Our trade customers fit ductwork, roofing and vehicle bodies, and often have to set blind rivets where a straight tool will not go.
We want a hand riveter with a head that turns, for sale under our own name.

1. Volume is 30,000 a year, at a factory cost of €15 or less.
2. It sets aluminium rivets of 2.4, 3.2, 4.0 and 4.8 mm to ISO 15977, steel up to 3.2 mm and stainless steel at 2.4 mm. Mandrels run from 1.5 to 3.0 mm.
3. It pulls 3 kN for 20,000 rivets. The squeeze for that pull should stay within 400 N at mid-grip.
4. Each squeeze pulls the mandrel at least 7 mm under load.
5. The nose can point down, to either side or straight ahead of the handles. It is set by hand and stays put.
6. It reaches a rivet 13 mm from an upright flange 25 mm high.
7. Open handles measure no more than 110 mm over the grips.
8. Shut, with the nose down, it fits a tray of 320 x 115 x 45 mm. It must stay shut there.
9. Mass is 850 g at most.
10. With the handles fully closed, 800 N near their ends must not bend them for good.
11. Anything loose that the user needs is stowed on the tool. Stuck jaws can be freed by hand, and jaws can be cleaned with what the tool carries. Spent mandrels come out without dismantling.
12. It works on damp sites among metal dust.
13. The maker is a hand-tool factory. Its casting dies take two slides at most, and its assembly benches do no adjusting or matching of pieces.

The designer's answer:

**Turning the nose without losing the pull**

1. **One joint at 45 degrees.** A joint in line with the handles would swing the nose sideways but never straight ahead. A joint in line with the nose would only spin it. An axis at 45 degrees between them takes the nose from down to straight ahead in half a turn, by way of either side. On the way it slants at most 45 degrees sideways; pointing square to the side would need a second joint.

2. **The pull runs along the joint's axis.** A 7 mm rod passes through a hollow axle and turns with the head, so its length is the same at every setting. An off-centre rod would have to move round the axis with the head. The lever's cross shaft and the head's crank pin each stand 14 mm from their pivots and swing 19 degrees. Both stay within 0.15 mm of the axis, so a 10 mm bore clears the rod and the 9 mm tube round it.

3. **Friction holds the setting.** A leaf spring draws the head against the body with about 250 N. At a friction of 0.15 on mean radii of about 10.8 and 9 mm, that gives 250 x 0.15 x 19.8 = 0.7 N m. The rod's pull presses the joint together, so the axle does not carry it.

**Sharing 19 degrees between force and stroke**

4. **The crank lifts the jaws at 21.3 mm from its pivot.** Stroke is 2 x 21.3 x sin 9.5° = 7.0 mm. The grip's middle is 146.5 mm from the main pin and its end 206 mm, so the ratios are 6.9 and 9.7. Ideal hand forces for 3 kN are 436 and 310 N. With friction I estimate 530 and 380 N.

5. **Why not more leverage?** A 16 mm lift arm would bring mid-grip force to about 400 N, but stroke falls to 5.3 mm. Handles 39 mm longer fill the tray and still need about 420 N, while the open span grows by 8 mm. I keep the stroke: the largest rivets are squeezed at the handles' ends or with both hands. Once the lift arm has grown as the check's item 4 needs, the ends too take about 530 N, which leaves both hands.

6. **Loads follow from the arms.** The rod carries 3,000 x 21.3 / 14 = 4.6 kN. Its 4.7 mm relief sees 4,560 / 17.3 = 263 MPa from the pull alone, without the preload of tightening, so it is hardened 42CrMo4.

7. **A crank tip under a lug, not a central link.** The middle of the jaw case must stay clear for the mandrel. The tip is 13.5 mm wide with a 9 mm crown; contact pressure is about 950 MPa, which needs hardened steel on both sides. A 2 mm blend eases the tip's root.

**Gripping four sizes with one pair of jaws**

8. **Two toothed jaws in a 15 degree cone** tighten as the pull rises. Four screw-in nosepieces have bores of 1.8, 2.2, 2.7 and 3.2 mm. Each tip opens the jaws 0.1 mm wider than its own bore. If every tip opened them for the largest rivet, a 1.5 mm mandrel would lose over 3 mm of the stroke.

9. **Stuck jaws are driven back.** A tube round the rod pushes the crank when the handles open. Pulling them apart with 100 N at mid-grip puts 100 x 146.5 / 14 = 1.05 kN through it.

10. **The mandrel leaves through the top.** The jaw pusher's 3.6 mm bore leads into a hollow plug. The nosepiece wrench has a flat end that unscrews this plug for cleaning.

**A light frame that survives the squeeze**

11. **Die-cast aluminium for body and head.** Machining them from solid would work against the cost aim. Zinc casts as readily, but the body alone, over 50 cm³ of metal, would gain over 200 g and break the mass limit.

12. **The fixed handle keeps three ribs at its root.** With 800 N acting 100 mm away, stress there is about 140 MPa against a proof stress of 160. A further rib backs the place where the closing handles meet.

13. **The lever is a folded steel channel,** 1.8 mm thick and 20 mm wide. The same 800 N, 90 mm from its shallowest section, gives about 800 MPa, so it is hardened.

14. **The nose barrel is 22.5 mm across** and clear for 29 mm of height, which passes the flange.

15. **A wire loop holds the handles shut.** It sits in a groove of the upper grip. A slight squeeze frees it.

16. **Spares ride on the tool:** three nosepieces screw in under the body, and the wrench sits in the upper grip.

**Making**

- Body: die cast without slides, bored, reamed, tapped, powder coated.
- Head: die cast with two slides, bored, reamed, tapped, powder coated. The crank's pocket opens downward so that one slide can form it.
- Lever and wrench: progressive dies, then hardened.
- Crank, jaw case, jaws: metal injection moulded and hardened. Their shapes would take much milling. Case and jaws are ground where they slide.
- Pivot pins and rod: cold headed, rolled, hardened.
- Nosepieces, axle, plug, pusher, crank pin, cross shaft: turned from bar.
- Push tube: parted off precision tube.
- Cap plate, joint washer, leaf spring: stamped.
- Coil springs and loop: formed from wire.
- Grips: injection moulded elastomer.
- Bought: two DIN 6799 clips and two M2.5 button-head screws.

**Assembly**

1. Lay the leaf spring in the body, pass the axle through, add the joint washer and screw on the head with thread lock.
2. Drop in the jaw case. Bring crank and crank pin in from below; fit the head pin and clip.
3. Screw on the cap plate. Load jaws, pusher and spring, then the plug.
4. Slide in the push tube; its end squares the crank pin.
5. Fit the opening spring, the lever with its cross shaft, the main pin and its clip.
6. Tighten the rod home with thread lock. It is a shoulder screw with a 44 mm grip, so its length needs no setting, as adjusting nuts would.
7. Push on the grips, then fit wrench, loop and nosepieces.

**Check against the brief**

1. Cost: not costed; a costing against €15 is needed before release. Castings, mouldings, stampings and assembly without adjustment serve it. The processes suit 30,000 a year.
2. Rivets: bores and jaw opening fit the mandrels. That 3 kN breaks them all, the 4.8 mm aluminium rivet's included, is not shown: their highest break loads must be set against it. Steel and stainless steel at their limits are to be tested.
3. Pull and life: to be tested. The weak spot is the root of the crank's tip, estimated at 650 MPa against a fatigue limit of about 710. Hand force: missed, about 530 N at mid-grip. One hand at 400 N gives about 2.3 kN there. No ratio gives both 400 N and the stroke: 400 N over mid-grip's 49 mm is 19 J, and 3 kN over 7 mm takes 21 J. Once the lift arm has grown as item 4 needs, 3 kN takes about 740 N and one hand's 400 N gives only 1.6 kN. Are two hands acceptable to the buyer for every rivet above that?
4. Stroke: missed. The jaw case rises 7.0 mm by geometry and about 6.5 mm once the pins' play is taken up, and the jaws use over 0.5 mm of that to close on the mandrel. The lift arm must grow by at least two-fifths: 9.8 mm, less 0.8 for play, 0.9 for the jaws on a 1.5 mm mandrel and 0.6 for the handles, which I estimate bend 4 mm together at their ends under 3 kN, leaves 7.5 mm, to be measured under load. That brings mid-grip force to about 740 N and the rod's load to 6.4 kN, for which crank pin, cross shaft and the rod's relief, preload included, must be checked. The crank's ears must reach out with its tip, as 8.5 mm more overhang would overload the tip's root, and the stress there must be worked out anew.
5. Nose directions: met for down and straight ahead; missed to the side, where the nose slants by 45 degrees at most. Will the buyer accept that slant, or pay for a second joint? Holding friction: to be tested.
6. Flange: met, 11.25 mm radius for 13 mm and 29 mm height for 25 mm.
7. Open span: missed. It is 109 mm by geometry, but pin play lets it reach about 119 mm. The lever needs its own stop on the body, which holds it within 110 mm against the opening spring but yields when the handles are pulled apart, as the tube frees stuck jaws only beyond that point. The jaw case then needs a spring of its own to seat it and open the jaws after each rivet, which the tube does now.
8. Tray: met, about 281 x 102 x 37 mm in 320 x 115 x 45 mm, or 290 mm long with the longer lift arm, held shut by the loop.
9. Mass: met as drawn, 750 g against 850 g; the changes still to be modelled must stay within the 100 g left.
10. Handle strength: to be tested; the fixed handle has about an eighth in hand. The lever's hardness must still be specified, for a proof stress above its 800 MPa.
11. Stowage, cleaning and mandrel exit: met. Freeing stuck jaws: to be tested.
12. Damp and dust: to be tested. Outside metal, apart from the clips, is coated, plated or stainless, but there are no seals, so the mechanism relies on grease.
13. Maker's limits: met, two slides at most and nothing adjusted.

The longer lift arm, the lever's stop and the jaw case's spring are not yet in the model that follows. It cannot be released without them and the buyer's two answers.

design.py (build123d, millimetres) builds the pieces and their assembly, and ends with product, the parts list, where each made piece names the folder of its shop programs. Its other words: bodies: what moves as one, the first standing still; joins: how the copies of a body hold; joints: a tree, each at 0 in the pose drawn; after: joints that move first; holds_by: the pair that keeps a setting, or hand, or load; stops: copies that meet at the end of a range; loops: pins that close a linkage; followers: pushed along until they touch; springs: their two ends; order: each copy with the way it comes from, and how far; show: about six seconds of the product at work; stands: false if it is held, hung or bolted down; along: threaded on before the wire is fixed; yearly: how many are made in a year; spec: the ratings, loads, sizes and flows of such a product. Part 1 of 2:

FILE: design.py
"""Swivel-head hand riveter, locked, with its nose down. It sets blind rivets of aluminium from 2.4 to 4.8, of steel to 3.2 and of stainless steel at 2.4."""
from functools import cache
from math import acos, atan2, cos, hypot, radians, sin, sqrt, tan

from build123d import *


# Swivel and linkage. Across the swivel x points to the pivots, z along its axis into the body.
SWIVEL = Plane(origin=(34.5, 0, 61.5), x_dir=(1, 0, -1), z_dir=(1, 0, 1))
JOINT_GAP, SLOPE_WALL, FACING = 1.5, 5, 0.3  # wall and machining stock
OPEN, SQUEEZE = 15.5, 3.5  # the lever's swing each way from locked, for a stroke of 7
ARM, LIFT_ARM = 14, 21.3  # from each pivot to the rod, and from the head's pivot to the jaw case's lug: 9.7 to 1 from the handle's end
ARM_LEAD = ARM * tan(radians(OPEN / 2))
HEAD_PIVOT_AT, MAIN_PIVOT_AT = -18.5, 24
PIVOT_D, PIN_PLAY, PIN_HEAD_D, PIN_HEAD_H = 7, 0.1, 8.5, 2
HEAD_HALF, MAIN_HALF, PIN_FLOAT = 13.5, 16, 0.25  # half the width at each pin, and its end play a side
CLIP_GROOVE_D, CLIP_D, CLIP_T, CLIP_PLAY, PIN_TAIL = 6, 12, 0.7, 0.05, 2.5  # DIN 6799 size 6


def on_slope(along, across):
    """The (x, z) of a point given along and across the swivel's axis."""
    point = SWIVEL.from_local_coords((across, 0, along))
    return Vector(point.X, point.Z)


HEAD_PIVOT, MAIN_PIVOT = on_slope(HEAD_PIVOT_AT, ARM), on_slope(MAIN_PIVOT_AT, ARM)
CRANK_PIN_AT, CROSS_SHAFT_AT = HEAD_PIVOT_AT + ARM_LEAD, MAIN_PIVOT_AT + ARM_LEAD
SHORT_ARM = on_slope(CRANK_PIN_AT, 0) - HEAD_PIVOT

# Head
HEAD_TOP, HEAD_FRONT, HEAD_BOTTOM, HEAD_DRAFT = 81.5, -11.5, 29.5, 1.5
HEAD_SIDE = [(HEAD_FRONT, HEAD_TOP), (HEAD_FRONT, 41.5), (12, HEAD_BOTTOM), (37.5, HEAD_BOTTOM), on_slope(FACING, 24.5), on_slope(FACING, -22.5), (13.5, HEAD_TOP)]
HEAD_RADII, EDGE_R, FRONT_R = [2.5, 2.5, 3, 3, 2.5, 8, 3], 1, 4.5
BARREL_D, BARREL_END_D, BARREL_CONE_TOP, BARREL_BLEND = 22.5, 14, 13.5, 1
BORE_D, BORE_FLOOR, CORE_DRAFT = 17, 16.5, 1.3
POCKET_X, POCKET_HALF = (12.8, 45), 7.8  # at its top; the crank goes in through the open underside
LUG_ROOM_X, LUG_ROOM_HALF, LUG_ROOM_FLOOR = 12.7, 7.25, 33.3
CAP_T, CAP_TAB_X, CAP_TAB_W, CAP_PLAY = 2, 6, 8, 0.3
CAP_FRONT, CAP_REAR, CAP_HALF, CAP_COLLAR_H = -9.2, 13.5, 9.5, 3
PLUG_THREAD, PLUG_L, PLUG_HEAD_D, PLUG_HEAD_H, PLUG_BORE_D, PLUG_SLOT_DEPTH = 12, 9.5, 14, 1, 6.4, 2  # M12 x 1
SCREW_D, SCREW_L, SCREW_Y, SCREW_CLEARANCE_D = 2.5, 8, 10.8, 2.9
FINE_PITCH, RELIEF_W, RELIEF_DEPTH, DRIVE_SLOT_W = 1, 1.5, 0.7, 2  # of nosepieces, plug and axle, and the width of the rod's relief
CAP_Z = HEAD_TOP - CAP_T
SCREWS = [(CAP_TAB_X, -SCREW_Y), (CAP_TAB_X, SCREW_Y)]

# Body
BODY_BOTTOM, BODY_TOP, BODY_END, HANDLE_TOP, JOG_X = 44.5, 99.5, 263, 55, (119.5, 128.5)
HANDLE_ROOT = [(215, HANDLE_TOP), (142.5, 56.5)]  # it enters the grip a little deeper, to bear the rated pull
BODY_NOSE, BODY_RIM = -26, [*HANDLE_ROOT, (115, 62), (85, 71.5), (57, BODY_TOP), (35.5, BODY_TOP)]
RIM_RADII = [100, 110, 300, 8, 2, 2]
BODY_HALF, ROOT_HALF, HANDLE_HALF, HANDLE_TAPER_X, BODY_DRAFT = 15.5, 13.7, 12.5, (150, 190), 1  # at the underside
FLOOR_T, CHANNEL_HALF, BAY_HALF, CHANNEL_DRAFT = 3, 10.1, 12.2, 1.5
CHANNEL = [(0, BAY_HALF), (48, BAY_HALF), (53, CHANNEL_HALF), (69, CHANNEL_HALF), (74, BAY_HALF), (90, BAY_HALF), (108, CHANNEL_HALF), (125.5, 6.5)]  # x and half width: the walls are thick at the main pin
HANDLE_POCKET = [(208, 2.5), (228, 1.5), (BODY_END - 2, 1.5), (BODY_END - 2, 9.5), (228, 9.5), (208, 7)]  # one each side of a rib that backs the closing stop
CORING_Y, CORING_W, CORING_FLOOR = 4.6, 2, 4  # two slots leave three ribs where the handle is bent most
SPARE_X, SPARE_PITCH = 84, 16.5
SPARES = [SPARE_X + k * SPARE_PITCH for k in range(3)]
PAD_D, PAD_H = 14, 0.4
BOSS_D, BOSS_H = 12, 10

# Nosepieces, with a bore for the mandrel of each rivet size
HEX_AF, HEX_H, HEX_FACE_D = 10, 6.5, 8
NOSE_THREAD, NOSE_THREAD_L = 8, 9.8  # M8 x 1
NOSE_TIP_D, NOSE_RIM, JAW_CLEARANCE = 5, 0.4, 0.1  # each tip opens the jaws just wider than its own bore
NOSE_BORES = {"2.4": 1.8, "3.2": 2.2, "4.0": 2.7, "4.8": 3.2}  # for ISO 15977 mandrels

# Jaw case, jaws, pusher and their spring
CASE_D, CASE_L, CASE_WAIST_D, CASE_WAIST_Z = 16.9, 45, 14, (13, 38.5)
CASE_BORE_D, MOUTH_D, MOUTH_LAND, CONE = 10.4, 5.6, 0.8, 15
LUG_X, LUG_W, LUG_ABOVE, LUG_BELOW, NOTCH_X, NOTCH_PLAY = 12.3, 13.5, 8, 2.7, 6.3, 0.3
LUG_CHAMFER = 1.2  # clears the root of the crank's tip
JAW_FRONT_R, JAW_R, JAW_L, SPREAD_ANGLE = 2.3, 3.9, 11.5, 30
TOOTH_R, TOOTH_H, TOOTH_PITCH, GROOVE_DEPTH = 1.5, 0.3, 0.8, 0.4
PUSHER_D, PUSHER_BORE_D, PUSHER_SEAT, GUIDE_D, PUSHER_L = 10, 3.6, 6, 6, 47
SPRING_D, SPRING_WIRE, SPRING_COILS, SPRING_FREE = 9.4, 1.2, 12, 47

# Crank, rod and axle
CRANK_W, CRANK_GAP, HUB_R, EAR_R, EAR_SHIFT = 16, 9.4, 6, 7.5, 0.5
FRONT_GAP, GAP_FLARE_X = 7, (-13, -9.5)  # the ears are thicker where they carry the tip
CROWN_R, TIP_H, TIP_FRONT, TIP_FLARE = 9, 7, 2.3, (3, 4.3)
TIP_ROOT_R, TIP_ROOT_ANGLE = 2, 12.5  # the blend from crown to ears, and where it lies round the crown
CRANK_PIN_D, CRANK_PIN_FLAT, QUENCH_ROOM = 10, 1.5, 0.05
SHAFT_D, SHAFT_HOLE_D, SHAFT_FLAT, SHAFT_L = 12, 7.2, 1, 20.5
ROD_D, ROD_THREAD, ROD_TIP_L, ROD_RELIEF_D = 7, 6, 8.5, 4.7  # M6
ROD_HEAD_D, ROD_HEAD_H, SOCKET_AF, SOCKET_DEPTH = 10, 6, 5, 3.3
TUBE_D, TUBE_WALL, TUBE_PLAY = 9, 0.8, 0.25
AXLE_BORE_D, AXLE_THREAD, JOURNAL_D, JOURNAL_PLAY, FLANGE_D, FLANGE_T, AXLE_SLOT_DEPTH = 10, 14, 16, 0.1, 20, 2.5, 1.5  # M14 x 1
LEAF_L, LEAF_W, LEAF_END_W, LEAF_T, LEAF_BOW, LEAF_BEND_R, LEAF_HOLE_D = 46, 24, 14, 1.5, 0.4, 15, 16.2
WASHER_D, WASHER_HOLE_D = 27, 14.1
WALL_INSIDE = JOINT_GAP + SLOPE_WALL
FLANGE_AT = WALL_INSIDE + LEAF_BOW + LEAF_T
ROD_HEAD_AT = CROSS_SHAFT_AT + SHAFT_D / 2 - SHAFT_FLAT
ROD_SEAT_AT = CRANK_PIN_AT + CRANK_PIN_D / 2 - CRANK_PIN_FLAT
ROD_GRIP = ROD_HEAD_AT - ROD_SEAT_AT
TUBE_L = ROD_GRIP - (SHAFT_D - 2 * SHAFT_FLAT) - TUBE_PLAY

# Lever, about its pivot, and opening spring
LEVER_DROOP, LEVER_BACK, LEVER_END, LEVER_DEPTH = 3, 30.5, 203, 10.5
LEVER_T, LEVER_W, LEVER_BEND_R, LEVER_FRONT, LEVER_BOSS_R = 1.8, 20, 3, -8, 10.5
NOTCH_W, NOTCH_END = 11, 17.5  # the way in for the rod and its key
PIN_HOLE_D, LEVER_SHAFT_HOLE_D = PIVOT_D + QUENCH_ROOM, SHAFT_D + QUENCH_ROOM
BARBS, BARB_L, BARB_H = (103, 110), 5, 0.8  # they keep the grip on
LEVER_ARM = SHORT_ARM.rotate(Axis.Z, LEVER_DROOP)
COIL_R, COIL_WIRE, COIL_PITCH, COIL_TURNS, COIL_PRELOAD = 5.2, 2, 2.1, 4, 45
LEG_ANGLES = (-50, 40)  # to the body's floor and to the lever's back

# Grips: x from the mouth, z outward from the handle's back. Rows: x, half width, back, upper belly, lower belly
GRIP_ROWS = [(-2, 15.8, 3.5, -16.5, -13.8), (4, 15.9, 5.6, -16.5, -13.8), (11, 16.1, 8.3, -16.5, -14), (15, 15.8, 7.3, -16.2, -14),
             (19, 15.3, 6, -15.5, -13.8), (38, 14.7, 5.3, -12.7, -13.8), (44, 14.5, 5.6, -12.7, -13.2), (124, 14.5, 5.5, -12.7, -13.2)]
GRIP_L, UPPER_GRIP_X, LOWER_GRIP_X, BACK_R, BELLY_R, GRIP_DRAFT = 119, 87, 147, 8, 4, 2
UPPER_SLIMMER = 1.3  # a side, as the lever is narrower than the handle
PANEL_DEPTH, FLUTE_DEPTH, FLUTE_X, FLUTE_PITCH, FLUTE_W, LOOP_SEAT_X = 0.7, 1.4, 51.5, 9, 2.8, 105
FLUTES = [FLUTE_X + k * FLUTE_PITCH for k in range(4)]
THUMB_PANEL = [(14.5, 10), (16.5, -5.5), (36.5, -5.5), (45, 10)]
THUMB_PAD = [(17.5, 10), (19.8, -2.2), (34, -2.2), (40, 10)]
END_PANEL = [(84.5, 10), (93.5, -6), (109, -6), (108.5, 10)]
END_PAD = [(87.5, 10), (96, -3), (106, -3), (105, 10)]
FINGER_PANEL = [(41, -16), (48.5, -6), (84.5, -6), (90.5, -16)]
ROOM_ROWS = [(-3, 0), (14, 0.35), (43, 0.4), (116.5, 0.55)]  # x and interference a side
UPPER_ROOM = ([LEVER_W / 2] * 4, LEVER_DEPTH, LEVER_BEND_R + LEVER_T, 0.5, (2, 0, 0, 0))
LOWER_ROOM = ([ROOT_HALF, 13.3, HANDLE_HALF, HANDLE_HALF], HANDLE_TOP - BODY_BOTTOM, EDGE_R, EDGE_R, (1.5, 1.1, 0.4, 0))
POCKET = [(80, -10.5), (84.3, -18.5), (114.3, -18.5), (114.5, -10.5)]
POCKET_W, SLOT_Z, SLOT_H = 15, -15.6, 2.7

# Wrench and lock loop
WRENCH_T, WRENCH_RING_R, WRENCH_RING, WRENCH_CRANK, WRENCH_ANGLE, WRENCH_BEND_R = 1.5, 9, (181.5, 77), 3.8, 15, 6
WRENCH_CRANK_X = 12.5
WRENCH_W, WRENCH_L, WRENCH_AF, WRENCH_SQUEEZE = 10, 74, 10.2, 0.3
LOOP_WIRE, LOOP_PIVOT, LOOP_KINK, LOOP_TOP, LOOP_BEND_R = 2, (259.5, 52.5), 36, (-4.5, 41.3), 3
LOOP_SWING = [-76, 256]  # with the handles open, from one side of the lower grip round to the other
LOOP_HALF, LOOP_TOP_HALF, LOOP_END, LOOP_HOLE_D = 16, 10, 9, 2.5
LOOP_GRIP_HOLE_D = 1.6  # the soft grip pinches the wire, so that the loop stays where it is put

# What follows from the sizes
CRANK_TILT = (OPEN - SQUEEZE) / 2  # its tip lies level at half stroke
CRANK_ARM, TIP_ARM = SHORT_ARM.rotate(Axis.Z, CRANK_TILT), Vector(-LIFT_ARM, 0).rotate(Axis.Z, -CRANK_TILT)
CROWN = HEAD_PIVOT + TIP_ARM
CASE_Z = BORE_FLOOR + TIP_ARM.Y - TIP_ARM.rotate(Axis.Z, OPEN).Y
SHOULDER_Z = CROWN.Y + CROWN_R - CASE_Z
TAPER, SPREAD = tan(radians(CONE)), tan(radians(SPREAD_ANGLE))
JAW_FRONT, JAW_CONE_TOP, CASE_CONE_TOP = (MOUTH_LAND + (r - MOUTH_D / 2) / TAPER for r in (JAW_FRONT_R, JAW_R, CASE_BORE_D / 2))
JAW_REAR_VEE = JAW_FRONT + JAW_L - JAW_R * SPREAD
JAW_LIFTS = {size: ((bore + JAW_CLEARANCE) / 2 - GROOVE_DEPTH) / TAPER for size, bore in NOSE_BORES.items()}
JAW_LIFT = JAW_LIFTS["4.8"]
SPRING_Z, PLUG_Z = CASE_Z + JAW_REAR_VEE + PUSHER_SEAT, HEAD_TOP - PLUG_L
COIL_SWEEP = 360 * COIL_TURNS + 180 + LEG_ANGLES[0] - LEG_ANGLES[1]
LEVER_PLACE = Pos(MAIN_PIVOT.X, 0, MAIN_PIVOT.Y) * Rot(Y=LEVER_DROOP)
UPPER_GRIP_PLACE = LEVER_PLACE * Pos(UPPER_GRIP_X, 0, LEVER_BACK)
LOWER_GRIP_PLACE = Pos(LOWER_GRIP_X, 0, BODY_BOTTOM) * Rot(X=180)
ON_BASE = (Align.CENTER, Align.CENTER, Align.MIN)


def xyz(point, y=0):
    """A side-view point (x, z) in space."""
    x, z, *_ = point
    return [x, y, z]


def at_side(point, y=0):
    return Pos(*xyz(point, y))


def outline(corners, radius=0):
    """A face through corners, rounded by one radius or by one for each."""
    with BuildSketch() as sketch:
        with BuildLine():
            FilletPolyline(*corners, radius=radius, close=True) if radius else Polyline(*corners, close=True)
        make_face()
    face = sketch.face()
    return face if face.normal_at().Z > 0 else -face


def belt(*wheels):
    """A face whose edge runs anticlockwise round circles (x, y, r); a negative r makes a hollow."""
    runs = []
    for (ax, ay, ar), (bx, by, br) in zip(wheels, wheels[1:] + wheels[:1]):
        out = atan2(by - ay, bx - ax) - acos((ar - br) / hypot(bx - ax, by - ay))
        runs.append((Vector(ax + ar * cos(out), ay + ar * sin(out)), Vector(bx + br * cos(out), by + br * sin(out))))
    with BuildSketch() as sketch:
        with BuildLine():
            for (start, end), (following, _) in zip(runs, runs[1:] + runs[:1]):
                Line(start, end)
                if (following - end).length > 1e-6:
                    TangentArc(end, following, tangent=end - start)
        make_face()
    return sketch.face()


def turned(profile, radius=0):
    """A solid of revolution about z through points (radius, z)."""
    with BuildPart() as part:
        with BuildSketch(Plane.XZ):
            add(outline(profile, radius))
        revolve(axis=Axis.Z)
    return part.part


def across(face, half=20):
    """A side outline, drawn through the whole width."""
    with BuildPart() as part:
        with BuildSketch(Plane.XZ):
            add(face)
        extrude(amount=half, both=True)
    return part.part


def side_hole(at, d):
    """A hole through the whole width."""
    return across(Pos(*at) * Face(Wire.make_circle(d / 2)))


def both_sides(half, radii):
    """A plan outline from the corners and radii of its +y half."""
    return outline(half + [(x, -y) for x, y in reversed(half)], radii + radii[::-1])


def cap_outline(play=0, run_out=0):
    """The cap plate between the head's walls, with a tab through each; with play and run-out, its recess."""
    rear, front, tip, half = CAP_TAB_X + CAP_TAB_W / 2 + play, CAP_TAB_X - CAP_TAB_W / 2 - play, HEAD_HALF + run_out, CAP_HALF + play
    return both_sides([(CAP_REAR + run_out, half), (rear, half), (rear, tip), (front, tip), (front, half), (CAP_FRONT - play, half)], [1, 1, 1, 1, 1, 2.5])


@cache
def head_top_core():
    """What the upper slide leaves: the cap's recess, the barrel with a lead for its thread, and the slot for the jaw case's lug."""
    with BuildPart() as core:
        with BuildSketch(Plane.XY.offset(LUG_ROOM_FLOOR)):
            add(both_sides([(LUG_ROOM_X, LUG_ROOM_HALF), (1.5, LUG_ROOM_HALF)], [1, 1]))
        extrude(amount=CAP_Z - LUG_ROOM_FLOOR, taper=-CORE_DRAFT)
        with BuildSketch(Plane.XY.offset(CAP_Z)):
            Circle(BORE_D / 2 - 0.2)
        extrude(amount=BORE_FLOOR + FACING - CAP_Z, taper=CORE_DRAFT)
        fillet(core.edges().sort_by(Axis.Z)[0], 1)
        with BuildSketch(Plane.XY.offset(BORE_FLOOR + 1)):
            Circle(NOSE_THREAD / 2 - RELIEF_DEPTH)
        extrude(amount=-BORE_FLOOR, taper=2)
        with BuildSketch(Plane.XY.offset(CAP_Z)):
            add(cap_outline(CAP_PLAY, 6))
        extrude(amount=30)
    return core.part


@cache
def head_lower_core():
    """The crank's pocket under the sloping wall, open below."""
    with BuildPart() as core:
        with BuildSketch(Plane.XY.offset(CAP_Z)):
            add(both_sides([(POCKET_X[1], POCKET_HALF), (POCKET_X[0], POCKET_HALF)], [1, 0]))
        extrude(amount=-CAP_Z - 20, taper=-CORE_DRAFT)
        split(bisect_by=SWIVEL.offset(-SLOPE_WALL), keep=Keep.BOTTOM)
        fillet(core.faces().filter_by(SWIVEL)[0].edges().sort_by(Axis.X)[1:], 0.8)
    return core.part


@cache
def head_casting():
    with BuildPart() as head:
        with BuildSketch(Plane.XZ.offset(HEAD_HALF)):
            add(outline(HEAD_SIDE, HEAD_RADII))
        extrude(amount=-HEAD_HALF, taper=-HEAD_DRAFT)
        fillet(head.faces().sort_by(Axis.Y)[0].edges(), EDGE_R)
        mirror(about=Plane.XZ)
        extrude(both_sides([(HEAD_FRONT - 0.5, HEAD_HALF + 0.5), (60, HEAD_HALF + 0.5)], [FRONT_R, 0]), 100, mode=Mode.INTERSECT)
        add(Rot(Z=90) * turned([(0, HEX_H), (BARREL_END_D / 2, HEX_H), (BARREL_D / 2, BARREL_CONE_TOP), (BARREL_D / 2, 45), (0, 45)], [0, 2, 4, 0, 0]))
        fillet(head.edges(Select.NEW), BARREL_BLEND)
        add([head_top_core(), head_lower_core()], mode=Mode.SUBTRACT)
    return head.part


def make_head():
    with BuildPart() as head:
        add(head_casting())
        split(bisect_by=SWIVEL, keep=Keep.BOTTOM)
        with Locations(SWIVEL):
            Cylinder(AXLE_THREAD / 2, 2 * SLOPE_WALL + 2, mode=Mode.SUBTRACT)
        with Locations((0, 0, BORE_FLOOR)):
            Cylinder(BORE_D / 2, HEAD_TOP, align=ON_BASE, mode=Mode.SUBTRACT)
        Cylinder(NOSE_THREAD / 2, BORE_FLOOR, align=ON_BASE, mode=Mode.SUBTRACT)
        with Locations(*[(x, y, CAP_Z - SCREW_L) for x, y in SCREWS]):
            Cylinder(SCREW_D / 2, SCREW_L, align=ON_BASE, mode=Mode.SUBTRACT)
        add(side_hole(HEAD_PIVOT, PIVOT_D), mode=Mode.SUBTRACT)
    return head.part


def body_side():
    """The side walls' outline, with stock on the slope."""
    face = JOINT_GAP - FACING
    slope_foot = (SWIVEL.origin.Z - BODY_BOTTOM) * sqrt(2) + face
    corners = [on_slope(face, BODY_NOSE), on_slope(face, slope_foot + 2), (BODY_END + 2, BODY_BOTTOM - sqrt(2)), (BODY_END + 2, HANDLE_TOP)]
    return outline(corners + BODY_RIM, [2, 0, 0, 0] + RIM_RADII)


def handle_slots():
    start, end = CHANNEL[-1][0] - 2, HANDLE_POCKET[0][0] + 3
    with BuildPart() as slots:
        with BuildSketch(Plane.XY.offset(BODY_BOTTOM + CORING_FLOOR)):
            with Locations(*[((start + end) / 2, y) for y in (-CORING_Y, CORING_Y)]):
                Rectangle(end - start, CORING_W)
        extrude(amount=BODY_TOP - BODY_BOTTOM, taper=-CHANNEL_DRAFT)
        fillet(slots.edges().filter_by(Axis.X).group_by(Axis.Z)[0], 0.6)
    return slots.part

@cache
def body_channel():
    """The room between the body's walls, with a boss for each spare nosepiece."""
    with BuildPart() as channel:
        with BuildSketch(Plane.XY.offset(BODY_BOTTOM + FLOOR_T)):
            add([both_sides(CHANNEL, [0, 4, 4, 4, 4, 20, 20, 2]), *(outline([(x, side * y) for x, y in HANDLE_POCKET], 1.5) for side in (-1, 1))])
        extrude(amount=BODY_TOP - BODY_BOTTOM, taper=-CHANNEL_DRAFT)
        split(bisect_by=SWIVEL.offset(WALL_INSIDE))
        fillet(channel.edges().group_by(Axis.Z)[0] + channel.faces().filter_by(SWIVEL)[0].edges().filter_by(Axis.Y, reverse=True), 1)
        add(handle_slots())
        boss = [(2.7, -PAD_H), (BOSS_D / 2 + 1.5, -PAD_H), (BOSS_D / 2 + 1.5, FLOOR_T), (BOSS_D / 2 + 0.3, FLOOR_T), (BOSS_D / 2, BOSS_H), (3.1, BOSS_H)]
        with Locations(*[(x, 0, BODY_BOTTOM) for x in SPARES]):
            add(Pos(Z=-PAD_H) * Solid.make_cylinder(NOSE_THREAD / 2, BOSS_H + PAD_H))
            add(turned(boss, [0, 0, 0, 0.8, 0, 0]), mode=Mode.SUBTRACT)
    return channel.part

@cache
def body_casting():
    with BuildPart() as body:
        with BuildSketch(Plane.XY.offset(BODY_BOTTOM)):
            plan = zip((0, *JOG_X, *HANDLE_TAPER_X, BODY_END), (BODY_HALF, BODY_HALF, ROOT_HALF, ROOT_HALF, HANDLE_HALF, HANDLE_HALF))
            add(both_sides(list(plan), [0, 4, 4, 50, 50, 2]))
        extrude(amount=BODY_TOP - BODY_BOTTOM + 1, taper=-BODY_DRAFT)
        add(across(body_side()), mode=Mode.INTERSECT)
        fillet(body.faces().sort_by(Axis.X)[-1].edges().filter_by(Axis.Y), EDGE_R)  # runs on round both walls
        with Locations(*[(x, 0, BODY_BOTTOM - PAD_H) for x in SPARES]):
            Cone(PAD_D / 2 - 1, PAD_D / 2, PAD_H, align=ON_BASE)
        add(body_channel(), mode=Mode.SUBTRACT)
    return body.part


def make_body():
    with BuildPart() as body:
        add(body_casting())
        split(bisect_by=SWIVEL.offset(JOINT_GAP))
        with Locations(SWIVEL):
            Cylinder(JOURNAL_D / 2, WALL_INSIDE + 1, align=ON_BASE, mode=Mode.SUBTRACT)
        with Locations(*[(x, 0, BODY_BOTTOM - PAD_H) for x in SPARES]):
            Cylinder(NOSE_THREAD / 2, BOSS_H + PAD_H, align=ON_BASE, mode=Mode.SUBTRACT)
        add([side_hole(MAIN_PIVOT, PIVOT_D), side_hole(LOOP_PIVOT, LOOP_HOLE_D)], mode=Mode.SUBTRACT)
    return body.part


def lever_side(stock=0):
    """One wall of the lever, up to its back; stock is left in its holes for reaming."""
    edge = LEVER_BACK - LEVER_DEPTH
    with BuildSketch() as side:
        add(belt((LEVER_FRONT, LEVER_BACK, 0), (LEVER_FRONT - 3, 24.5, -3), (LEVER_ARM.X, LEVER_ARM.Y, LEVER_BOSS_R), (0, 0, LEVER_BOSS_R),
                 (13.5, 0, LEVER_BOSS_R), (100.5, edge - 60, -60), (LEVER_END - 2, edge + 2, 2), (LEVER_END, LEVER_BACK, 0)))
        with Locations(*[(x, edge) for x in BARBS]):
            add(outline([(0, 1), (0, -BARB_H), (BARB_L, 0), (BARB_L, 1)]))
        Circle(PIN_HOLE_D / 2 - stock, mode=Mode.SUBTRACT)
        with Locations(LEVER_ARM):
            Circle(LEVER_SHAFT_HOLE_D / 2 - stock, mode=Mode.SUBTRACT)
    return side.face()


def make_lever():
    """A folded channel, with holes for the main pin and the cross shaft."""
    with BuildPart() as lever:
        with BuildSketch(Plane.YZ.offset(-30)):
            with Locations((0, LEVER_BACK - 30)):
                RectangleRounded(LEVER_W, 60, LEVER_BEND_R + LEVER_T)
                RectangleRounded(LEVER_W - 2 * LEVER_T, 60 - 2 * LEVER_T, LEVER_BEND_R, mode=Mode.SUBTRACT)
        extrude(amount=LEVER_END + 40)
        add(across(lever_side()), mode=Mode.INTERSECT)
        with BuildSketch(Plane.XY.offset(LEVER_BACK - 3)):
            SlotOverall(2 * NOTCH_END, NOTCH_W)
        extrude(amount=4, mode=Mode.SUBTRACT)
    return lever.part


def grip_shape(upper, inset=0):
    """A grip's outside, or the floor of grooves that lie inset under it."""
    with BuildPart() as shape:
        for k in range(37):
            x = GRIP_ROWS[0][0] + k * (GRIP_ROWS[-1][0] - GRIP_ROWS[0][0]) / 36
            a, b = next(pair for pair in zip(GRIP_ROWS, GRIP_ROWS[1:]) if x <= pair[1][0])
            _, half, back, *bellies = (p + (q - p) * (x - a[0]) / (b[0] - a[0]) for p, q in zip(a, b))
            half, back, belly = half - inset - UPPER_SLIMMER * upper, back - inset, bellies[not upper] + inset
            lean = half * tan(radians(GRIP_DRAFT))
            corners = [(0, back), (-half, back - lean), (-half, belly + lean), (0, belly), (half, belly + lean), (half, back - lean)]
            with BuildSketch(Plane.YZ.offset(x)):
                add(outline(corners, [0, BACK_R - inset, BELLY_R - inset, 0, BELLY_R - inset, BACK_R - inset]))
        loft()
    return shape.part


def grip_room(halves, depth, back_r, belly_r, flares):
    """The room in a grip, smaller all round than its handle; the flares deepen its rows toward the mouth."""
    with BuildPart() as room:
        for (x, tight), half, flare in zip(ROOM_ROWS, halves, flares):
            side, belly = half - tight, tight - depth - flare
            with BuildSketch(Plane.YZ.offset(x)):
                add(outline([(side, -tight), (-side, -tight), (-side, belly), (side, belly)], [back_r, back_r, belly_r, belly_r]))
        loft(ruled=True)
    return room.part


def plain_grip(upper, rake, panels):
    """Thumb guard, sunk panels, two pads and four flutes; on the upper grip a fifth seats the lock loop."""
    with BuildSketch() as grooves:
        for pad in (THUMB_PAD, END_PAD):
            add(offset(outline(pad, 1), 0.8, mode=Mode.PRIVATE))
            add(outline(pad, 1), mode=Mode.SUBTRACT)
        with Locations(*[(x, 6.5) for x in FLUTES + [LOOP_SEAT_X] * upper]):
            SlotOverall(10, FLUTE_W, rotation=90)
    with BuildPart() as grip:
        add(grip_shape(upper))
        split(bisect_by=Plane.YZ.rotated((0, -rake, 0)))
        split(bisect_by=Plane.YZ.offset(GRIP_L), keep=Keep.BOTTOM)
        for end, radius in ((0, 1.5), (-1, 3.5)):
            fillet(grip.faces().filter_by(GeomType.PLANE).sort_by(Axis.X)[end].edges(), radius)
        for faces, depth in (([outline(panel, 1.5) for panel in panels], PANEL_DEPTH), (grooves.faces(), FLUTE_DEPTH)):
            add(across(faces) - grip_shape(upper, depth), mode=Mode.SUBTRACT)
    return grip.part


def wrench_slot():
    """The slot through the pocket, which pinches the wrench's edges."""
    with BuildPart() as slot:
        with BuildSketch(Plane.YZ.offset(POCKET[0][0] - 2)):
            with Locations((0, SLOT_Z)):
                RectangleRounded(WRENCH_W - 2 * WRENCH_SQUEEZE, SLOT_H, 0.3)
        extrude(amount=70)
    return slot.part


def make_upper_grip():
    with BuildPart() as pocket:
        with BuildSketch(Plane.XZ):
            add(outline(POCKET, 1.5))
        extrude(amount=POCKET_W / 2, taper=GRIP_DRAFT)
        fillet(pocket.faces().sort_by(Axis.Y)[0].edges(), 1)
        mirror(about=Plane.XZ)
    with BuildPart() as grip:
        add([plain_grip(True, 1, [THUMB_PANEL, END_PANEL]), pocket.part])
        add([grip_room(*UPPER_ROOM), wrench_slot()], mode=Mode.SUBTRACT)
    return grip.part


def make_lower_grip():
    with BuildPart() as grip:
        add(plain_grip(False, 8, [THUMB_PANEL, END_PANEL, FINGER_PANEL]))
        add([grip_room(*LOWER_ROOM), LOWER_GRIP_PLACE.inverse() * side_hole(LOOP_PIVOT, LOOP_GRIP_HOLE_D)], mode=Mode.SUBTRACT)
    return grip.part


def nosepiece_profile(size):
    thread, relief, tip, land = NOSE_THREAD / 2, NOSE_THREAD / 2 - RELIEF_DEPTH, NOSE_TIP_D / 2, NOSE_BORES[size] / 2 + NOSE_RIM
    top, corner = HEX_H + NOSE_THREAD_L, HEX_AF / sqrt(3) + 0.1
    apex = BORE_FLOOR + JAW_FRONT + JAW_FRONT_R * SPREAD + JAW_LIFTS[size] * (1 + TAPER * SPREAD)
    return [(HEX_FACE_D / 2, 0), (corner, 1.5), (corner, HEX_H - 0.6), (HEX_AF / 2 - 0.2, HEX_H), (relief, HEX_H), (relief, HEX_H + RELIEF_W), (thread, HEX_H + RELIEF_W),
            (thread, top - RELIEF_DEPTH), (relief, top), (tip, top), (tip, apex - tip * SPREAD), (land, apex - land * SPREAD)]


def make_nosepiece(size):
    with BuildPart() as nosepiece:
        add(bored(nosepiece_profile(size), NOSE_BORES[size]))
        with BuildSketch():
            RegularPolygon(HEX_AF / 2, 6, major_radius=False)
        extrude(amount=30, mode=Mode.INTERSECT)
    return nosepiece.part


def jaw_case_bore(stock=0):
    mouth, bore, lift = MOUTH_D / 2, CASE_BORE_D / 2, stock / TAPER
    return turned([(0, 0), (mouth, 0), (mouth, MOUTH_LAND + lift), (bore, CASE_CONE_TOP + lift), (bore, CASE_L + 20), (0, CASE_L + 20)])


def make_jaw_case(stock=0):
    """Its cone closes the jaws. The crank lifts it by a notched lug, and a land at each end guides it; stock is left for grinding."""
    land, waist, (low, high) = CASE_D / 2 + stock, CASE_WAIST_D / 2, CASE_WAIST_Z
    notch_floor, lip = SHOULDER_Z - TIP_H - NOTCH_PLAY, LUG_X - LUG_CHAMFER
    with BuildPart() as case:
        add(turned([(0, 0), (land - 1, 0), (land, 1.7), (land, low), (waist, low + 1.2), (waist, high - 1.2), (land, high), (land, CASE_L - 1), (land - 0.6, CASE_L), (0, CASE_L)]))
        add(across(outline([(0, notch_floor - LUG_BELOW), (LUG_X, notch_floor - LUG_BELOW), (LUG_X, SHOULDER_Z + 1.5), (NOTCH_X, SHOULDER_Z + LUG_ABOVE), (0, SHOULDER_Z + LUG_ABOVE)], 0.8), LUG_W / 2))
        add(across(outline([(NOTCH_X, notch_floor), (20, notch_floor), (20, SHOULDER_Z + 20 - lip), (lip, SHOULDER_Z), (NOTCH_X, SHOULDER_Z)], 0.8)), mode=Mode.SUBTRACT)
        add(jaw_case_bore(stock), mode=Mode.SUBTRACT)
    return case.part


def jaw_side(reach=JAW_R + 1):
    """The jaw's flat, and the two ramps by which nosepiece and pusher spread it."""
    front = JAW_FRONT + JAW_FRONT_R * SPREAD
    return [(0, front), (reach, front - reach * SPREAD), (reach, JAW_REAR_VEE + reach * SPREAD), (0, JAW_REAR_VEE)]


def jaw_groove():
    """Saw teeth that bite the mandrel, their steep flanks toward the pull."""
    teeth = [(TOOTH_R + rise, JAW_FRONT + (k + step) * TOOTH_PITCH) for k in range(15) for rise, step in ((TOOTH_H, 0), (0, 0.8))]
    return Pos(GROOVE_DEPTH - TOOTH_R) * turned([(0, JAW_FRONT), *teeth, (0, teeth[-1][1])])


def make_jaw(stock=0):
    """Half a cone with a toothed groove; stock is left on its back for grinding."""
    rear = JAW_FRONT + JAW_L
    with BuildPart() as jaw:
        add(turned([(0, JAW_FRONT), (JAW_FRONT_R + stock, JAW_FRONT), (JAW_R + stock, JAW_CONE_TOP), (JAW_R + stock, rear), (0, rear)]))
        add(across(outline(jaw_side())), mode=Mode.INTERSECT)
        add(jaw_groove(), mode=Mode.SUBTRACT)
    return jaw.part


def pusher_profile():
    point, body, guide = PUSHER_BORE_D / 2 + 0.25, PUSHER_D / 2, GUIDE_D / 2
    return [(point, point * SPREAD), (body, body * SPREAD), (body, PUSHER_SEAT), (guide + 0.3, PUSHER_SEAT), (guide, PUSHER_SEAT + 0.5), (guide, PUSHER_L - 0.8), (guide - 0.5, PUSHER_L)]


def bored(profile, d):
    """A turned outside with a hole through it."""
    return turned([(d / 2, profile[0][1]), *profile, (d / 2, profile[-1][1])])


def make_jaw_pusher():
    """Its tube leads the spent mandrel through the spring and into the plug."""
    return bored(pusher_profile(), PUSHER_BORE_D)


def make_jaw_spring():
    return bored([(SPRING_D / 2, 0), (SPRING_D / 2, PLUG_Z - SPRING_Z)], SPRING_D - 2 * SPRING_WIRE)


def make_cap_plate():
    with BuildPart() as cap:
        extrude(cap_outline(), CAP_T)
        with Locations((0, 0, -CAP_COLLAR_H)):  # a drawn collar, tapped for the plug
            Cylinder((PLUG_THREAD - FINE_PITCH + CAP_T) / 2, CAP_COLLAR_H, align=ON_BASE)
        Hole(PLUG_THREAD / 2)
        with Locations(*SCREWS):
            Hole(SCREW_CLEARANCE_D / 2)
    return cap.part


def slotted(profile, bore, depth):
    """A hollow screw, with a slot for a blade across its head."""
    with BuildPart() as screw:
        add(bored(profile, bore))
        with Locations((0, 0, profile[-1][1])):
            Box(30, DRIVE_SLOT_W, 2 * depth, mode=Mode.SUBTRACT)
    return screw.part


def plug_profile():
    thread, relief, head = PLUG_THREAD / 2, PLUG_THREAD / 2 - RELIEF_DEPTH, PLUG_HEAD_D / 2
    return [(relief, -PLUG_L), (thread, RELIEF_DEPTH - PLUG_L), (thread, -RELIEF_W), (relief, -RELIEF_W), (relief, 0), (head, 0), (head, PLUG_HEAD_H - 0.4), (head - 0.4, PLUG_HEAD_H)]


def make_cap_plug():
    """The jaw spring's seat. The wrench's flat end unscrews it to clean the jaws, and its long thread lets the spring out first."""
    return slotted(plug_profile(), PLUG_BORE_D, PLUG_SLOT_DEPTH)


def make_cap_screw():
    """ISO 7380 button head."""
    with BuildPart() as screw:
        with BuildSketch(Plane.XZ):
            with BuildLine():
                Polyline((0.95, 1.4), (0, 1.4), (0, -SCREW_L), (SCREW_D / 2, -SCREW_L), (SCREW_D / 2, 0), (2.35, 0), (2.35, 0.25))
                RadiusArc((2.35, 0.25), (0.95, 1.4), -2.5)
            make_face()
        revolve(axis=Axis.Z)
        with BuildSketch(Plane.XY.offset(1.4)):
            RegularPolygon(0.75, 6, major_radius=False)
        extrude(amount=-1.1, mode=Mode.SUBTRACT)
    return screw.part


def crank_slot():
    """The room for the rod between the crank's ears, which also cores out its web; a wall in front ties the ears together."""
    with BuildPart() as slot:
        with BuildSketch(Plane.XZ):
            add(both_sides(list(zip((-30, *GAP_FLARE_X, 30), [FRONT_GAP / 2] * 2 + [CRANK_GAP / 2] * 2)), [0, 4, 4, 0]))
        extrude(amount=-60, taper=-0.3)
        floor = [(-19, 13), (-15.8, 13), (-15.7, 5), (-11, -0.5), (-4, 6), (10, 6)]
        extrude(outline([*floor, (10, 50), (-19, 50)], [0, 0.3, 4, 2, 4, 0, 0, 0]), CRANK_W, both=True, mode=Mode.INTERSECT)
        fillet(slot.edges(Select.NEW), 0.6)
    return slot.part


def make_crank(stock=0):
    """A hub on the head's pivot, two ears for the crank pin, and a broad, crowned tip; stock is left in its holes for reaming."""
    ear = CRANK_ARM + Vector(1, 1).normalized() * EAR_SHIFT
    root = Vector(0, CROWN_R + TIP_ROOT_R + 0.01).rotate(Axis.Z, -TIP_ROOT_ANGLE)
    side = belt((0, 0, HUB_R), (ear.X, ear.Y, EAR_R), (root.X - LIFT_ARM, root.Y, -TIP_ROOT_R), (-LIFT_ARM, 0, CROWN_R), (-LIFT_ARM - 10, CROWN_R - TIP_H / 2, 0),
                (-LIFT_ARM, 2 * CROWN_R - TIP_H, CROWN_R), (2.3 - LIFT_ARM, 1.25, -1), (-14.9, 1.8, 3))
    plan = zip((x - LIFT_ARM for x in (-TIP_FRONT, *TIP_FLARE, 30)), [LUG_W / 2] * 2 + [CRANK_W / 2] * 2)
    with BuildPart() as crank:
        extrude(side, CRANK_W / 2, both=True)
        add(across(both_sides(list(plan), [0, 2, 0, 0])), mode=Mode.INTERSECT)
        add(crank_slot(), mode=Mode.SUBTRACT)
        Hole(PIN_HOLE_D / 2 - stock)
        with Locations(CRANK_ARM):
            Hole((CRANK_PIN_D + QUENCH_ROOM) / 2 - stock)
    return crank.part


def shaft_profile(d, length, stock=0):
    """A plain pin with chamfered ends, which runs in a hole of diameter d."""
    body, end = (d - PIN_PLAY) / 2, length / 2
    return [(0, -end), (body - 0.3, -end), (body + stock, 0.3 + stock - end), (body + stock, end - 0.3 - stock), (body - 0.3, end), (0, end)]


def make_crank_pin():
    """Tapped for the rod, with a flat for its shoulder and for the push tube."""
    with BuildPart() as pin:
        add(turned(shaft_profile(CRANK_PIN_D, CRANK_W)))
        with Locations(Plane.YZ.offset(CRANK_PIN_D / 2 - CRANK_PIN_FLAT)):
            Hole(ROD_THREAD / 2)
            Cylinder(CRANK_GAP / 2, CRANK_PIN_FLAT, align=ON_BASE, mode=Mode.SUBTRACT)
    return pin.part


def make_cross_shaft():
    """With a flat for the rod's head and one for the push tube."""
    with BuildPart() as shaft:
        add(turned(shaft_profile(SHAFT_D, SHAFT_L)))
        with Locations(Plane.YZ):
            Hole(SHAFT_HOLE_D / 2)
        with Locations(*[Plane.YZ.rotated((0, 0, turn)).offset(SHAFT_D / 2 - SHAFT_FLAT) for turn in (0, 180)]):
            Cylinder((ROD_HEAD_D + 2) / 2, SHAFT_FLAT, align=ON_BASE, mode=Mode.SUBTRACT)
    return shaft.part

def make_push_tube():
    """Round the rod, it drives the jaw case back and frees the jaws."""
    return bored([(TUBE_D / 2, 0), (TUBE_D / 2, TUBE_L)], TUBE_D - 2 * TUBE_WALL)


def clip_groove(z):
    """The groove for a DIN 6799 clip that stands on z."""
    return bored([(10, z - CLIP_PLAY / 2), (10, z + CLIP_T + CLIP_PLAY / 2)], CLIP_GROOVE_D)


def make_pull_rod():
    """A shoulder screw: tightened home in the crank pin, it needs no setting."""
    with BuildPart() as rod:
        Cylinder(ROD_HEAD_D / 2, ROD_HEAD_H, align=ON_BASE)
        for d, top, end in ((ROD_D, 0, ROD_GRIP), (ROD_RELIEF_D, ROD_GRIP, ROD_GRIP + RELIEF_W), (ROD_THREAD, ROD_GRIP + RELIEF_W, ROD_GRIP + ROD_TIP_L)):
            with Locations((0, 0, -end)):
                Cylinder(d / 2, end - top, align=ON_BASE)
        rims = rod.edges().filter_by(GeomType.CIRCLE).sort_by(Axis.Z)
        chamfer([rims[0], rims[-1]], 0.6)
        with BuildSketch(Plane.XY.offset(ROD_HEAD_H)):
            RegularPolygon(SOCKET_AF / 2, 6, major_radius=False)
        extrude(amount=-SOCKET_DEPTH, mode=Mode.SUBTRACT)
    return rod.part


def pin_clip_z(half):
    return -2 * (half + PIN_FLOAT) - CLIP_T

def pivot_pin_profile(half, stock=0):
    shank, tip, head = (PIVOT_D - PIN_PLAY) / 2 + stock, pin_clip_z(half) + CLIP_T - PIN_TAIL, PIN_HEAD_D / 2
    return [(0, tip), (shank - stock - 0.4, tip), (shank, tip + stock + 0.4), (shank, 0), (head, 0), (head, PIN_HEAD_H - 1), (head - 1, PIN_HEAD_H), (0, PIN_HEAD_H)]


def make_pivot_pin(half):
    with BuildPart() as pin:
        add(turned(pivot_pin_profile(half)))
        add(clip_groove(pin_clip_z(half)), mode=Mode.SUBTRACT)
    return pin.part


def make_clip():
    with BuildPart() as clip:
        with BuildSketch():
            Circle(CLIP_D / 2)
            Circle(CLIP_GROOVE_D / 2, mode=Mode.SUBTRACT)
            Rectangle(CLIP_D, 0.85 * CLIP_GROOVE_D, align=(Align.MIN, Align.CENTER), mode=Mode.SUBTRACT)
        extrude(amount=CLIP_T)
    return clip.part


def axle_profile():
    """From the head's wall to the flange."""
    thread, journal, flange = AXLE_THREAD / 2, (JOURNAL_D - JOURNAL_PLAY) / 2, FLANGE_D / 2
    return [(thread - RELIEF_DEPTH, -SLOPE_WALL), (thread, RELIEF_DEPTH - SLOPE_WALL), (thread, JOINT_GAP), (journal - 0.2, JOINT_GAP), (journal, JOINT_GAP + 0.4),
            (journal, FLANGE_AT), (flange, FLANGE_AT), (flange, FLANGE_AT + FLANGE_T)]


def make_axle():
    """The swivel's hollow journal, screwed into the head until its shoulder clamps the joint washer."""
    return slotted(axle_profile(), AXLE_BORE_D, AXLE_SLOT_DEPTH)


def make_joint_washer():
    return bored([(WASHER_D / 2, 0), (WASHER_D / 2, JOINT_GAP)], WASHER_HOLE_D)


def cranked(plan, path, t, radius):
    """Strip whose middle plane follows a side-view path, trimmed to a plan."""
    with BuildPart() as strip:
        with BuildSketch(Plane.XZ):
            with BuildLine():
                FilletPolyline(*path, radius=radius + t / 2)
                offset(amount=t / 2)
            make_face()
        extrude(amount=20, both=True)
        extrude(plan, 10, both=True, mode=Mode.INTERSECT)
    return strip.part


def leaf_plan():
    with BuildSketch() as plan:
        add(both_sides([(-LEAF_L / 2, LEAF_END_W / 2), (-LEAF_W / 4, LEAF_W / 2), (LEAF_W / 4, LEAF_W / 2), (LEAF_L / 2, LEAF_END_W / 2)], [3] * 4))
        Circle(LEAF_HOLE_D / 2, mode=Mode.SUBTRACT)
    return plan.face()


def make_leaf_spring():
    """Draws the head against the body with about 250 N, so that it stays where it is turned."""
    crown = LEAF_BOW + LEAF_T / 2
    return cranked(leaf_plan(), [(-LEAF_L, crown - 2 * LEAF_BOW), (0, crown), (LEAF_L, crown - 2 * LEAF_BOW)], LEAF_T, LEAF_BEND_R)


def opening_spring_path():
    """About the main pin, in the side view: lower leg, coil, upper leg."""
    low, high = (radians(angle) for angle in LEG_ANGLES)
    droop, height = radians(LEVER_DROOP), COIL_PITCH * COIL_SWEEP / 360
    to_floor = (MAIN_PIVOT.Y - BODY_BOTTOM - FLOOR_T - (COIL_R + COIL_WIRE / 2) * cos(low)) / -sin(low)
    to_back = (LEVER_BACK - LEVER_T - (COIL_R + COIL_WIRE / 2) * cos(high + droop)) / sin(high + droop)
    coil = Rot(Z=LEG_ANGLES[0] - 90) * Rot(X=180) * Edge.make_helix(COIL_PITCH, height, COIL_R, center=(0, 0, -height / 2))
    return [Edge.make_line(coil @ 0 + Vector(cos(low), sin(low)) * to_floor, coil @ 0), coil,
            Edge.make_line(coil @ 1, coil @ 1 + Vector(cos(high), sin(high)) * to_back)]


def make_opening_spring():
    first, coil, last = opening_spring_path()
    with BuildPart() as spring:
        half = (coil @ 0).Z + COIL_WIRE / 2 + 0.1
        add(bored([(COIL_R + COIL_WIRE / 2 + 0.05, -half), (COIL_R + COIL_WIRE / 2 + 0.05, half)], 2 * COIL_R - COIL_WIRE - 0.1))
        for leg in (first, last):
            with Locations(Plane(leg @ 0, z_dir=leg % 0)):
                Cylinder(COIL_WIRE / 2, leg.length, align=ON_BASE)
    return spring.part


def loop_corners():
    half = [(0, LOOP_END, 0), (0, LOOP_HALF, 0), (0, LOOP_HALF, LOOP_KINK), (LOOP_TOP[0], LOOP_TOP_HALF, LOOP_TOP[1])]
    return [Vector(x, y, z) for x, y, z in half] + [Vector(x, -y, z) for x, y, z in reversed(half)]


def make_lock_loop():
    with BuildPart() as loop:
        with BuildLine() as path:
            FilletPolyline(*loop_corners(), radius=LOOP_BEND_R)
        with BuildSketch(Plane(loop_corners()[0], z_dir=(0, 1, 0))):
            Circle(LOOP_WIRE / 2)
        sweep(path=path.wire())
    return loop.part


def wrench_plan(length):
    """A ring spanner for the nosepieces; the end of its flat shank fits the plug's slot."""
    half = WRENCH_W / 2
    with BuildSketch() as plan:
        add(belt((0, 0, WRENCH_RING_R), (10.5, -half - 5, -5), (length - 1, 1 - half, 1), (length - 1, half - 1, 1), (10.5, half + 5, -5)))
        RegularPolygon(WRENCH_AF / 2, 6, major_radius=False, mode=Mode.SUBTRACT)
    return plan.face()


def make_wrench():
    run, middle = WRENCH_CRANK / tan(radians(WRENCH_ANGLE)), WRENCH_T / 2
    path = [(-2 * WRENCH_RING_R, middle), (WRENCH_CRANK_X, middle), (WRENCH_CRANK_X + run, middle - WRENCH_CRANK), (WRENCH_L + 5, middle - WRENCH_CRANK)]
    return cranked(wrench_plan(WRENCH_L), path, WRENCH_T, WRENCH_BEND_R)


if __name__ == "__main__":
    swivel, facing = Location(SWIVEL), Rot(X=90)
    on_rod = swivel * Rot(X=90) * Rot(Z=90)
    clip, jaw, cap_screw = make_clip(), make_jaw(), make_cap_screw()
    main_pin, head_pin = (at_side(pivot, -half - PIN_FLOAT) * facing for pivot, half in ((MAIN_PIVOT, MAIN_HALF), (HEAD_PIVOT, HEAD_HALF)))
    spares = [Pos(x, 0, BODY_BOTTOM - PAD_H - HEX_H) for x in SPARES]
    assembly = Compound(children=[
        Location() * make_body(),  # Body-1
        Location() * make_head(),  # Head-1
        LEVER_PLACE * make_lever(),  # Lever-1
        UPPER_GRIP_PLACE * make_upper_grip(),  # Upper grip-1
        LOWER_GRIP_PLACE * make_lower_grip(),  # Lower grip-1
        at_side(LOOP_PIVOT) * make_lock_loop(),  # Lock loop-1
        at_side(WRENCH_RING) * make_wrench(),  # Wrench-1
        main_pin * make_pivot_pin(MAIN_HALF),  # Main pin-1
        head_pin * make_pivot_pin(HEAD_HALF),  # Head pin-1
        main_pin * Pos(Z=pin_clip_z(MAIN_HALF)) * clip,  # Clip-1
        head_pin * Pos(Z=pin_clip_z(HEAD_HALF)) * clip,  # Clip-2
        Rot(Z=30) * make_nosepiece("4.8"),  # Nosepiece 48-1
        spares[0] * make_nosepiece("4.0"),  # Nosepiece 40-1
        spares[1] * Rot(Z=30) * make_nosepiece("3.2"),  # Nosepiece 32-1
        spares[2] * make_nosepiece("2.4"),  # Nosepiece 24-1
        Pos(Z=CAP_Z) * make_cap_plate(),  # Cap plate-1
        *[Pos(x, y, HEAD_TOP) * cap_screw for x, y in SCREWS],  # Cap screw
        Pos(Z=HEAD_TOP) * make_cap_plug(),  # Cap plug-1
        Pos(Z=CASE_Z) * make_jaw_case(),  # Jaw case-1
        *[Pos(Z=CASE_Z) * Rot(Z=turn) * jaw for turn in (0, 180)],  # Jaw
        Pos(Z=CASE_Z + JAW_REAR_VEE) * make_jaw_pusher(),  # Jaw pusher-1
        Pos(Z=SPRING_Z) * make_jaw_spring(),  # Jaw spring-1
        at_side(HEAD_PIVOT) * facing * Rot(Z=-CRANK_TILT) * make_crank(),  # Crank-1
        Pos(SWIVEL.z_dir * CRANK_PIN_AT) * on_rod * make_crank_pin(),  # Crank pin-1
        Pos(SWIVEL.z_dir * CROSS_SHAFT_AT) * on_rod * make_cross_shaft(),  # Cross shaft-1
        swivel * Pos(Z=ROD_HEAD_AT) * make_pull_rod(),  # Pull rod-1
        swivel * Pos(Z=ROD_SEAT_AT) * make_push_tube(),  # Push tube-1
        swivel * make_axle(),  # Axle-1
        swivel * make_joint_washer(),  # Joint washer-1
        swivel * Pos(Z=WALL_INSIDE) * make_leaf_spring(),  # Leaf spring-1
        at_side(MAIN_PIVOT) * facing * make_opening_spring(),  # Opening spring-1
    ])


def made(name, material, finish, **more):
    return {name: {"folder": name.lower().replace(" ", "_"), "material": material, "finish": finish, **more}}


def thread(male, d, pitch, start, end):
    return {"male": male, "d": d, "pitch": pitch, "from": start, "to": end}


X, Y, Z, UP_ROD = [1, 0, 0], [0, 1, 0], [0, 0, 1], list(SWIVEL.z_dir)
NEAR, DOWN, FORWARD = [0, -1, 0], [0, 0, -1], [-1, 0, 0]
LEG_TIPS = [list(Plane.XZ.from_local_coords(tip + MAIN_PIVOT)) for tip in (opening_spring_path()[0] @ 0, opening_spring_path()[2] @ 1)]
NOSEPIECES = ["Nosepiece " + size.replace(".", "") for size in NOSE_BORES]

product = {
    "name": "Swivel-head hand riveter",
    "yearly": 30000,
    "pieces": {
        **made("Body", "aluminium A380", "black paint", threads=[thread(False, NOSE_THREAD, FINE_PITCH, [x, 0, BODY_BOTTOM - PAD_H], [x, 0, BODY_BOTTOM + BOSS_H]) for x in SPARES]),
        **made("Head", "aluminium A380", "black paint", threads=[thread(False, NOSE_THREAD, FINE_PITCH, [0, 0, HEX_H], [0, 0, BORE_FLOOR]),
                                                                thread(False, AXLE_THREAD, FINE_PITCH, xyz(on_slope(0, 0)), xyz(on_slope(-SLOPE_WALL, 0)))]),
        **made("Lever", "steel C45", "black paint"),
        **made("Upper grip", "TPE", "black plastic"),
        **made("Lower grip", "TPE", "black plastic"),
        **made("Lock loop", "stainless spring steel 301", "stainless steel", flexible=True),
        **made("Wrench", "steel C45", "zinc steel"),
        **made("Main pin", "alloy steel 42CrMo4", "nickel"),
        **made("Head pin", "alloy steel 42CrMo4", "nickel"),
        **{name: piece for nosepiece in NOSEPIECES for name, piece in made(nosepiece, "free-cutting steel 11SMnPb30", "nickel", threads=[
            thread(True, NOSE_THREAD, FINE_PITCH, [0, 0, HEX_H + RELIEF_W], [0, 0, HEX_H + NOSE_THREAD_L])]).items()},
        **made("Cap plate", "steel DC01", "zinc steel", threads=[thread(False, PLUG_THREAD, FINE_PITCH, [0, 0, CAP_T], [0, 0, -CAP_COLLAR_H])]),
        **made("Cap plug", "free-cutting steel 11SMnPb30", "zinc steel", threads=[thread(True, PLUG_THREAD, FINE_PITCH, [0, 0, -PLUG_L], [0, 0, -RELIEF_W])]),
        **made("Jaw case", "alloy steel 42CrMo4", "blackened steel"),
        **made("Jaw", "case-hardening steel 16MnCr5", "steel"),
        **made("Jaw pusher", "free-cutting steel 11SMnPb30", "blackened steel"),
        **made("Jaw spring", "spring steel", "blackened steel"),
        **made("Crank", "alloy steel 42CrMo4", "blackened steel"),
        **made("Crank pin", "alloy steel 42CrMo4", "blackened steel", threads=[thread(False, ROD_THREAD, 1, [-CRANK_PIN_D / 2, 0, 0], [CRANK_PIN_D / 2 - CRANK_PIN_FLAT, 0, 0])]),
        **made("Cross shaft", "alloy steel 42CrMo4", "blackened steel"),
        **made("Pull rod", "alloy steel 42CrMo4", "blackened steel", threads=[thread(True, ROD_THREAD, 1, [0, 0, -ROD_GRIP - ROD_TIP_L], [0, 0, -ROD_GRIP - RELIEF_W])]),
        **made("Push tube", "mild steel S235", "blackened steel"),
        **made("Axle", "free-cutting steel 11SMnPb30", "zinc steel", threads=[thread(True, AXLE_THREAD, FINE_PITCH, [0, 0, -SLOPE_WALL], [0, 0, 0])]),
        **made("Joint washer", "steel C45", "zinc steel"),
        **made("Leaf spring", "spring steel", "blackened steel"),
        **made("Opening spring", "spring steel", "blackened steel"),
        "Cap screw": {"bought": f"ISO7380 M{SCREW_D}x{SCREW_L}", "finish": "zinc steel"},
        "Clip": {"bought": f"DIN6799 {CLIP_GROOVE_D}"},
    },
    "bodies": {
        "frame": ["Body-1"],
        "head": ["Head-1", "Axle-1", "Joint washer-1", "Head pin-1", "Clip-2", "Nosepiece 48-1", "Cap plate-1", "Cap screw-1", "Cap screw-2", "Cap plug-1", "Jaw spring-1"],
        "lever": ["Lever-1", "Upper grip-1", "Wrench-1"],
        "cross shaft": ["Cross shaft-1"],
        "rod": ["Pull rod-1", "Push tube-1", "Crank pin-1"],
        "crank": ["Crank-1"],
        "case": ["Jaw case-1"],
        "rear jaw": ["Jaw-1"],
        "front jaw": ["Jaw-2"],
        "pusher": ["Jaw pusher-1"],
        "loop": ["Lock loop-1"],
    },
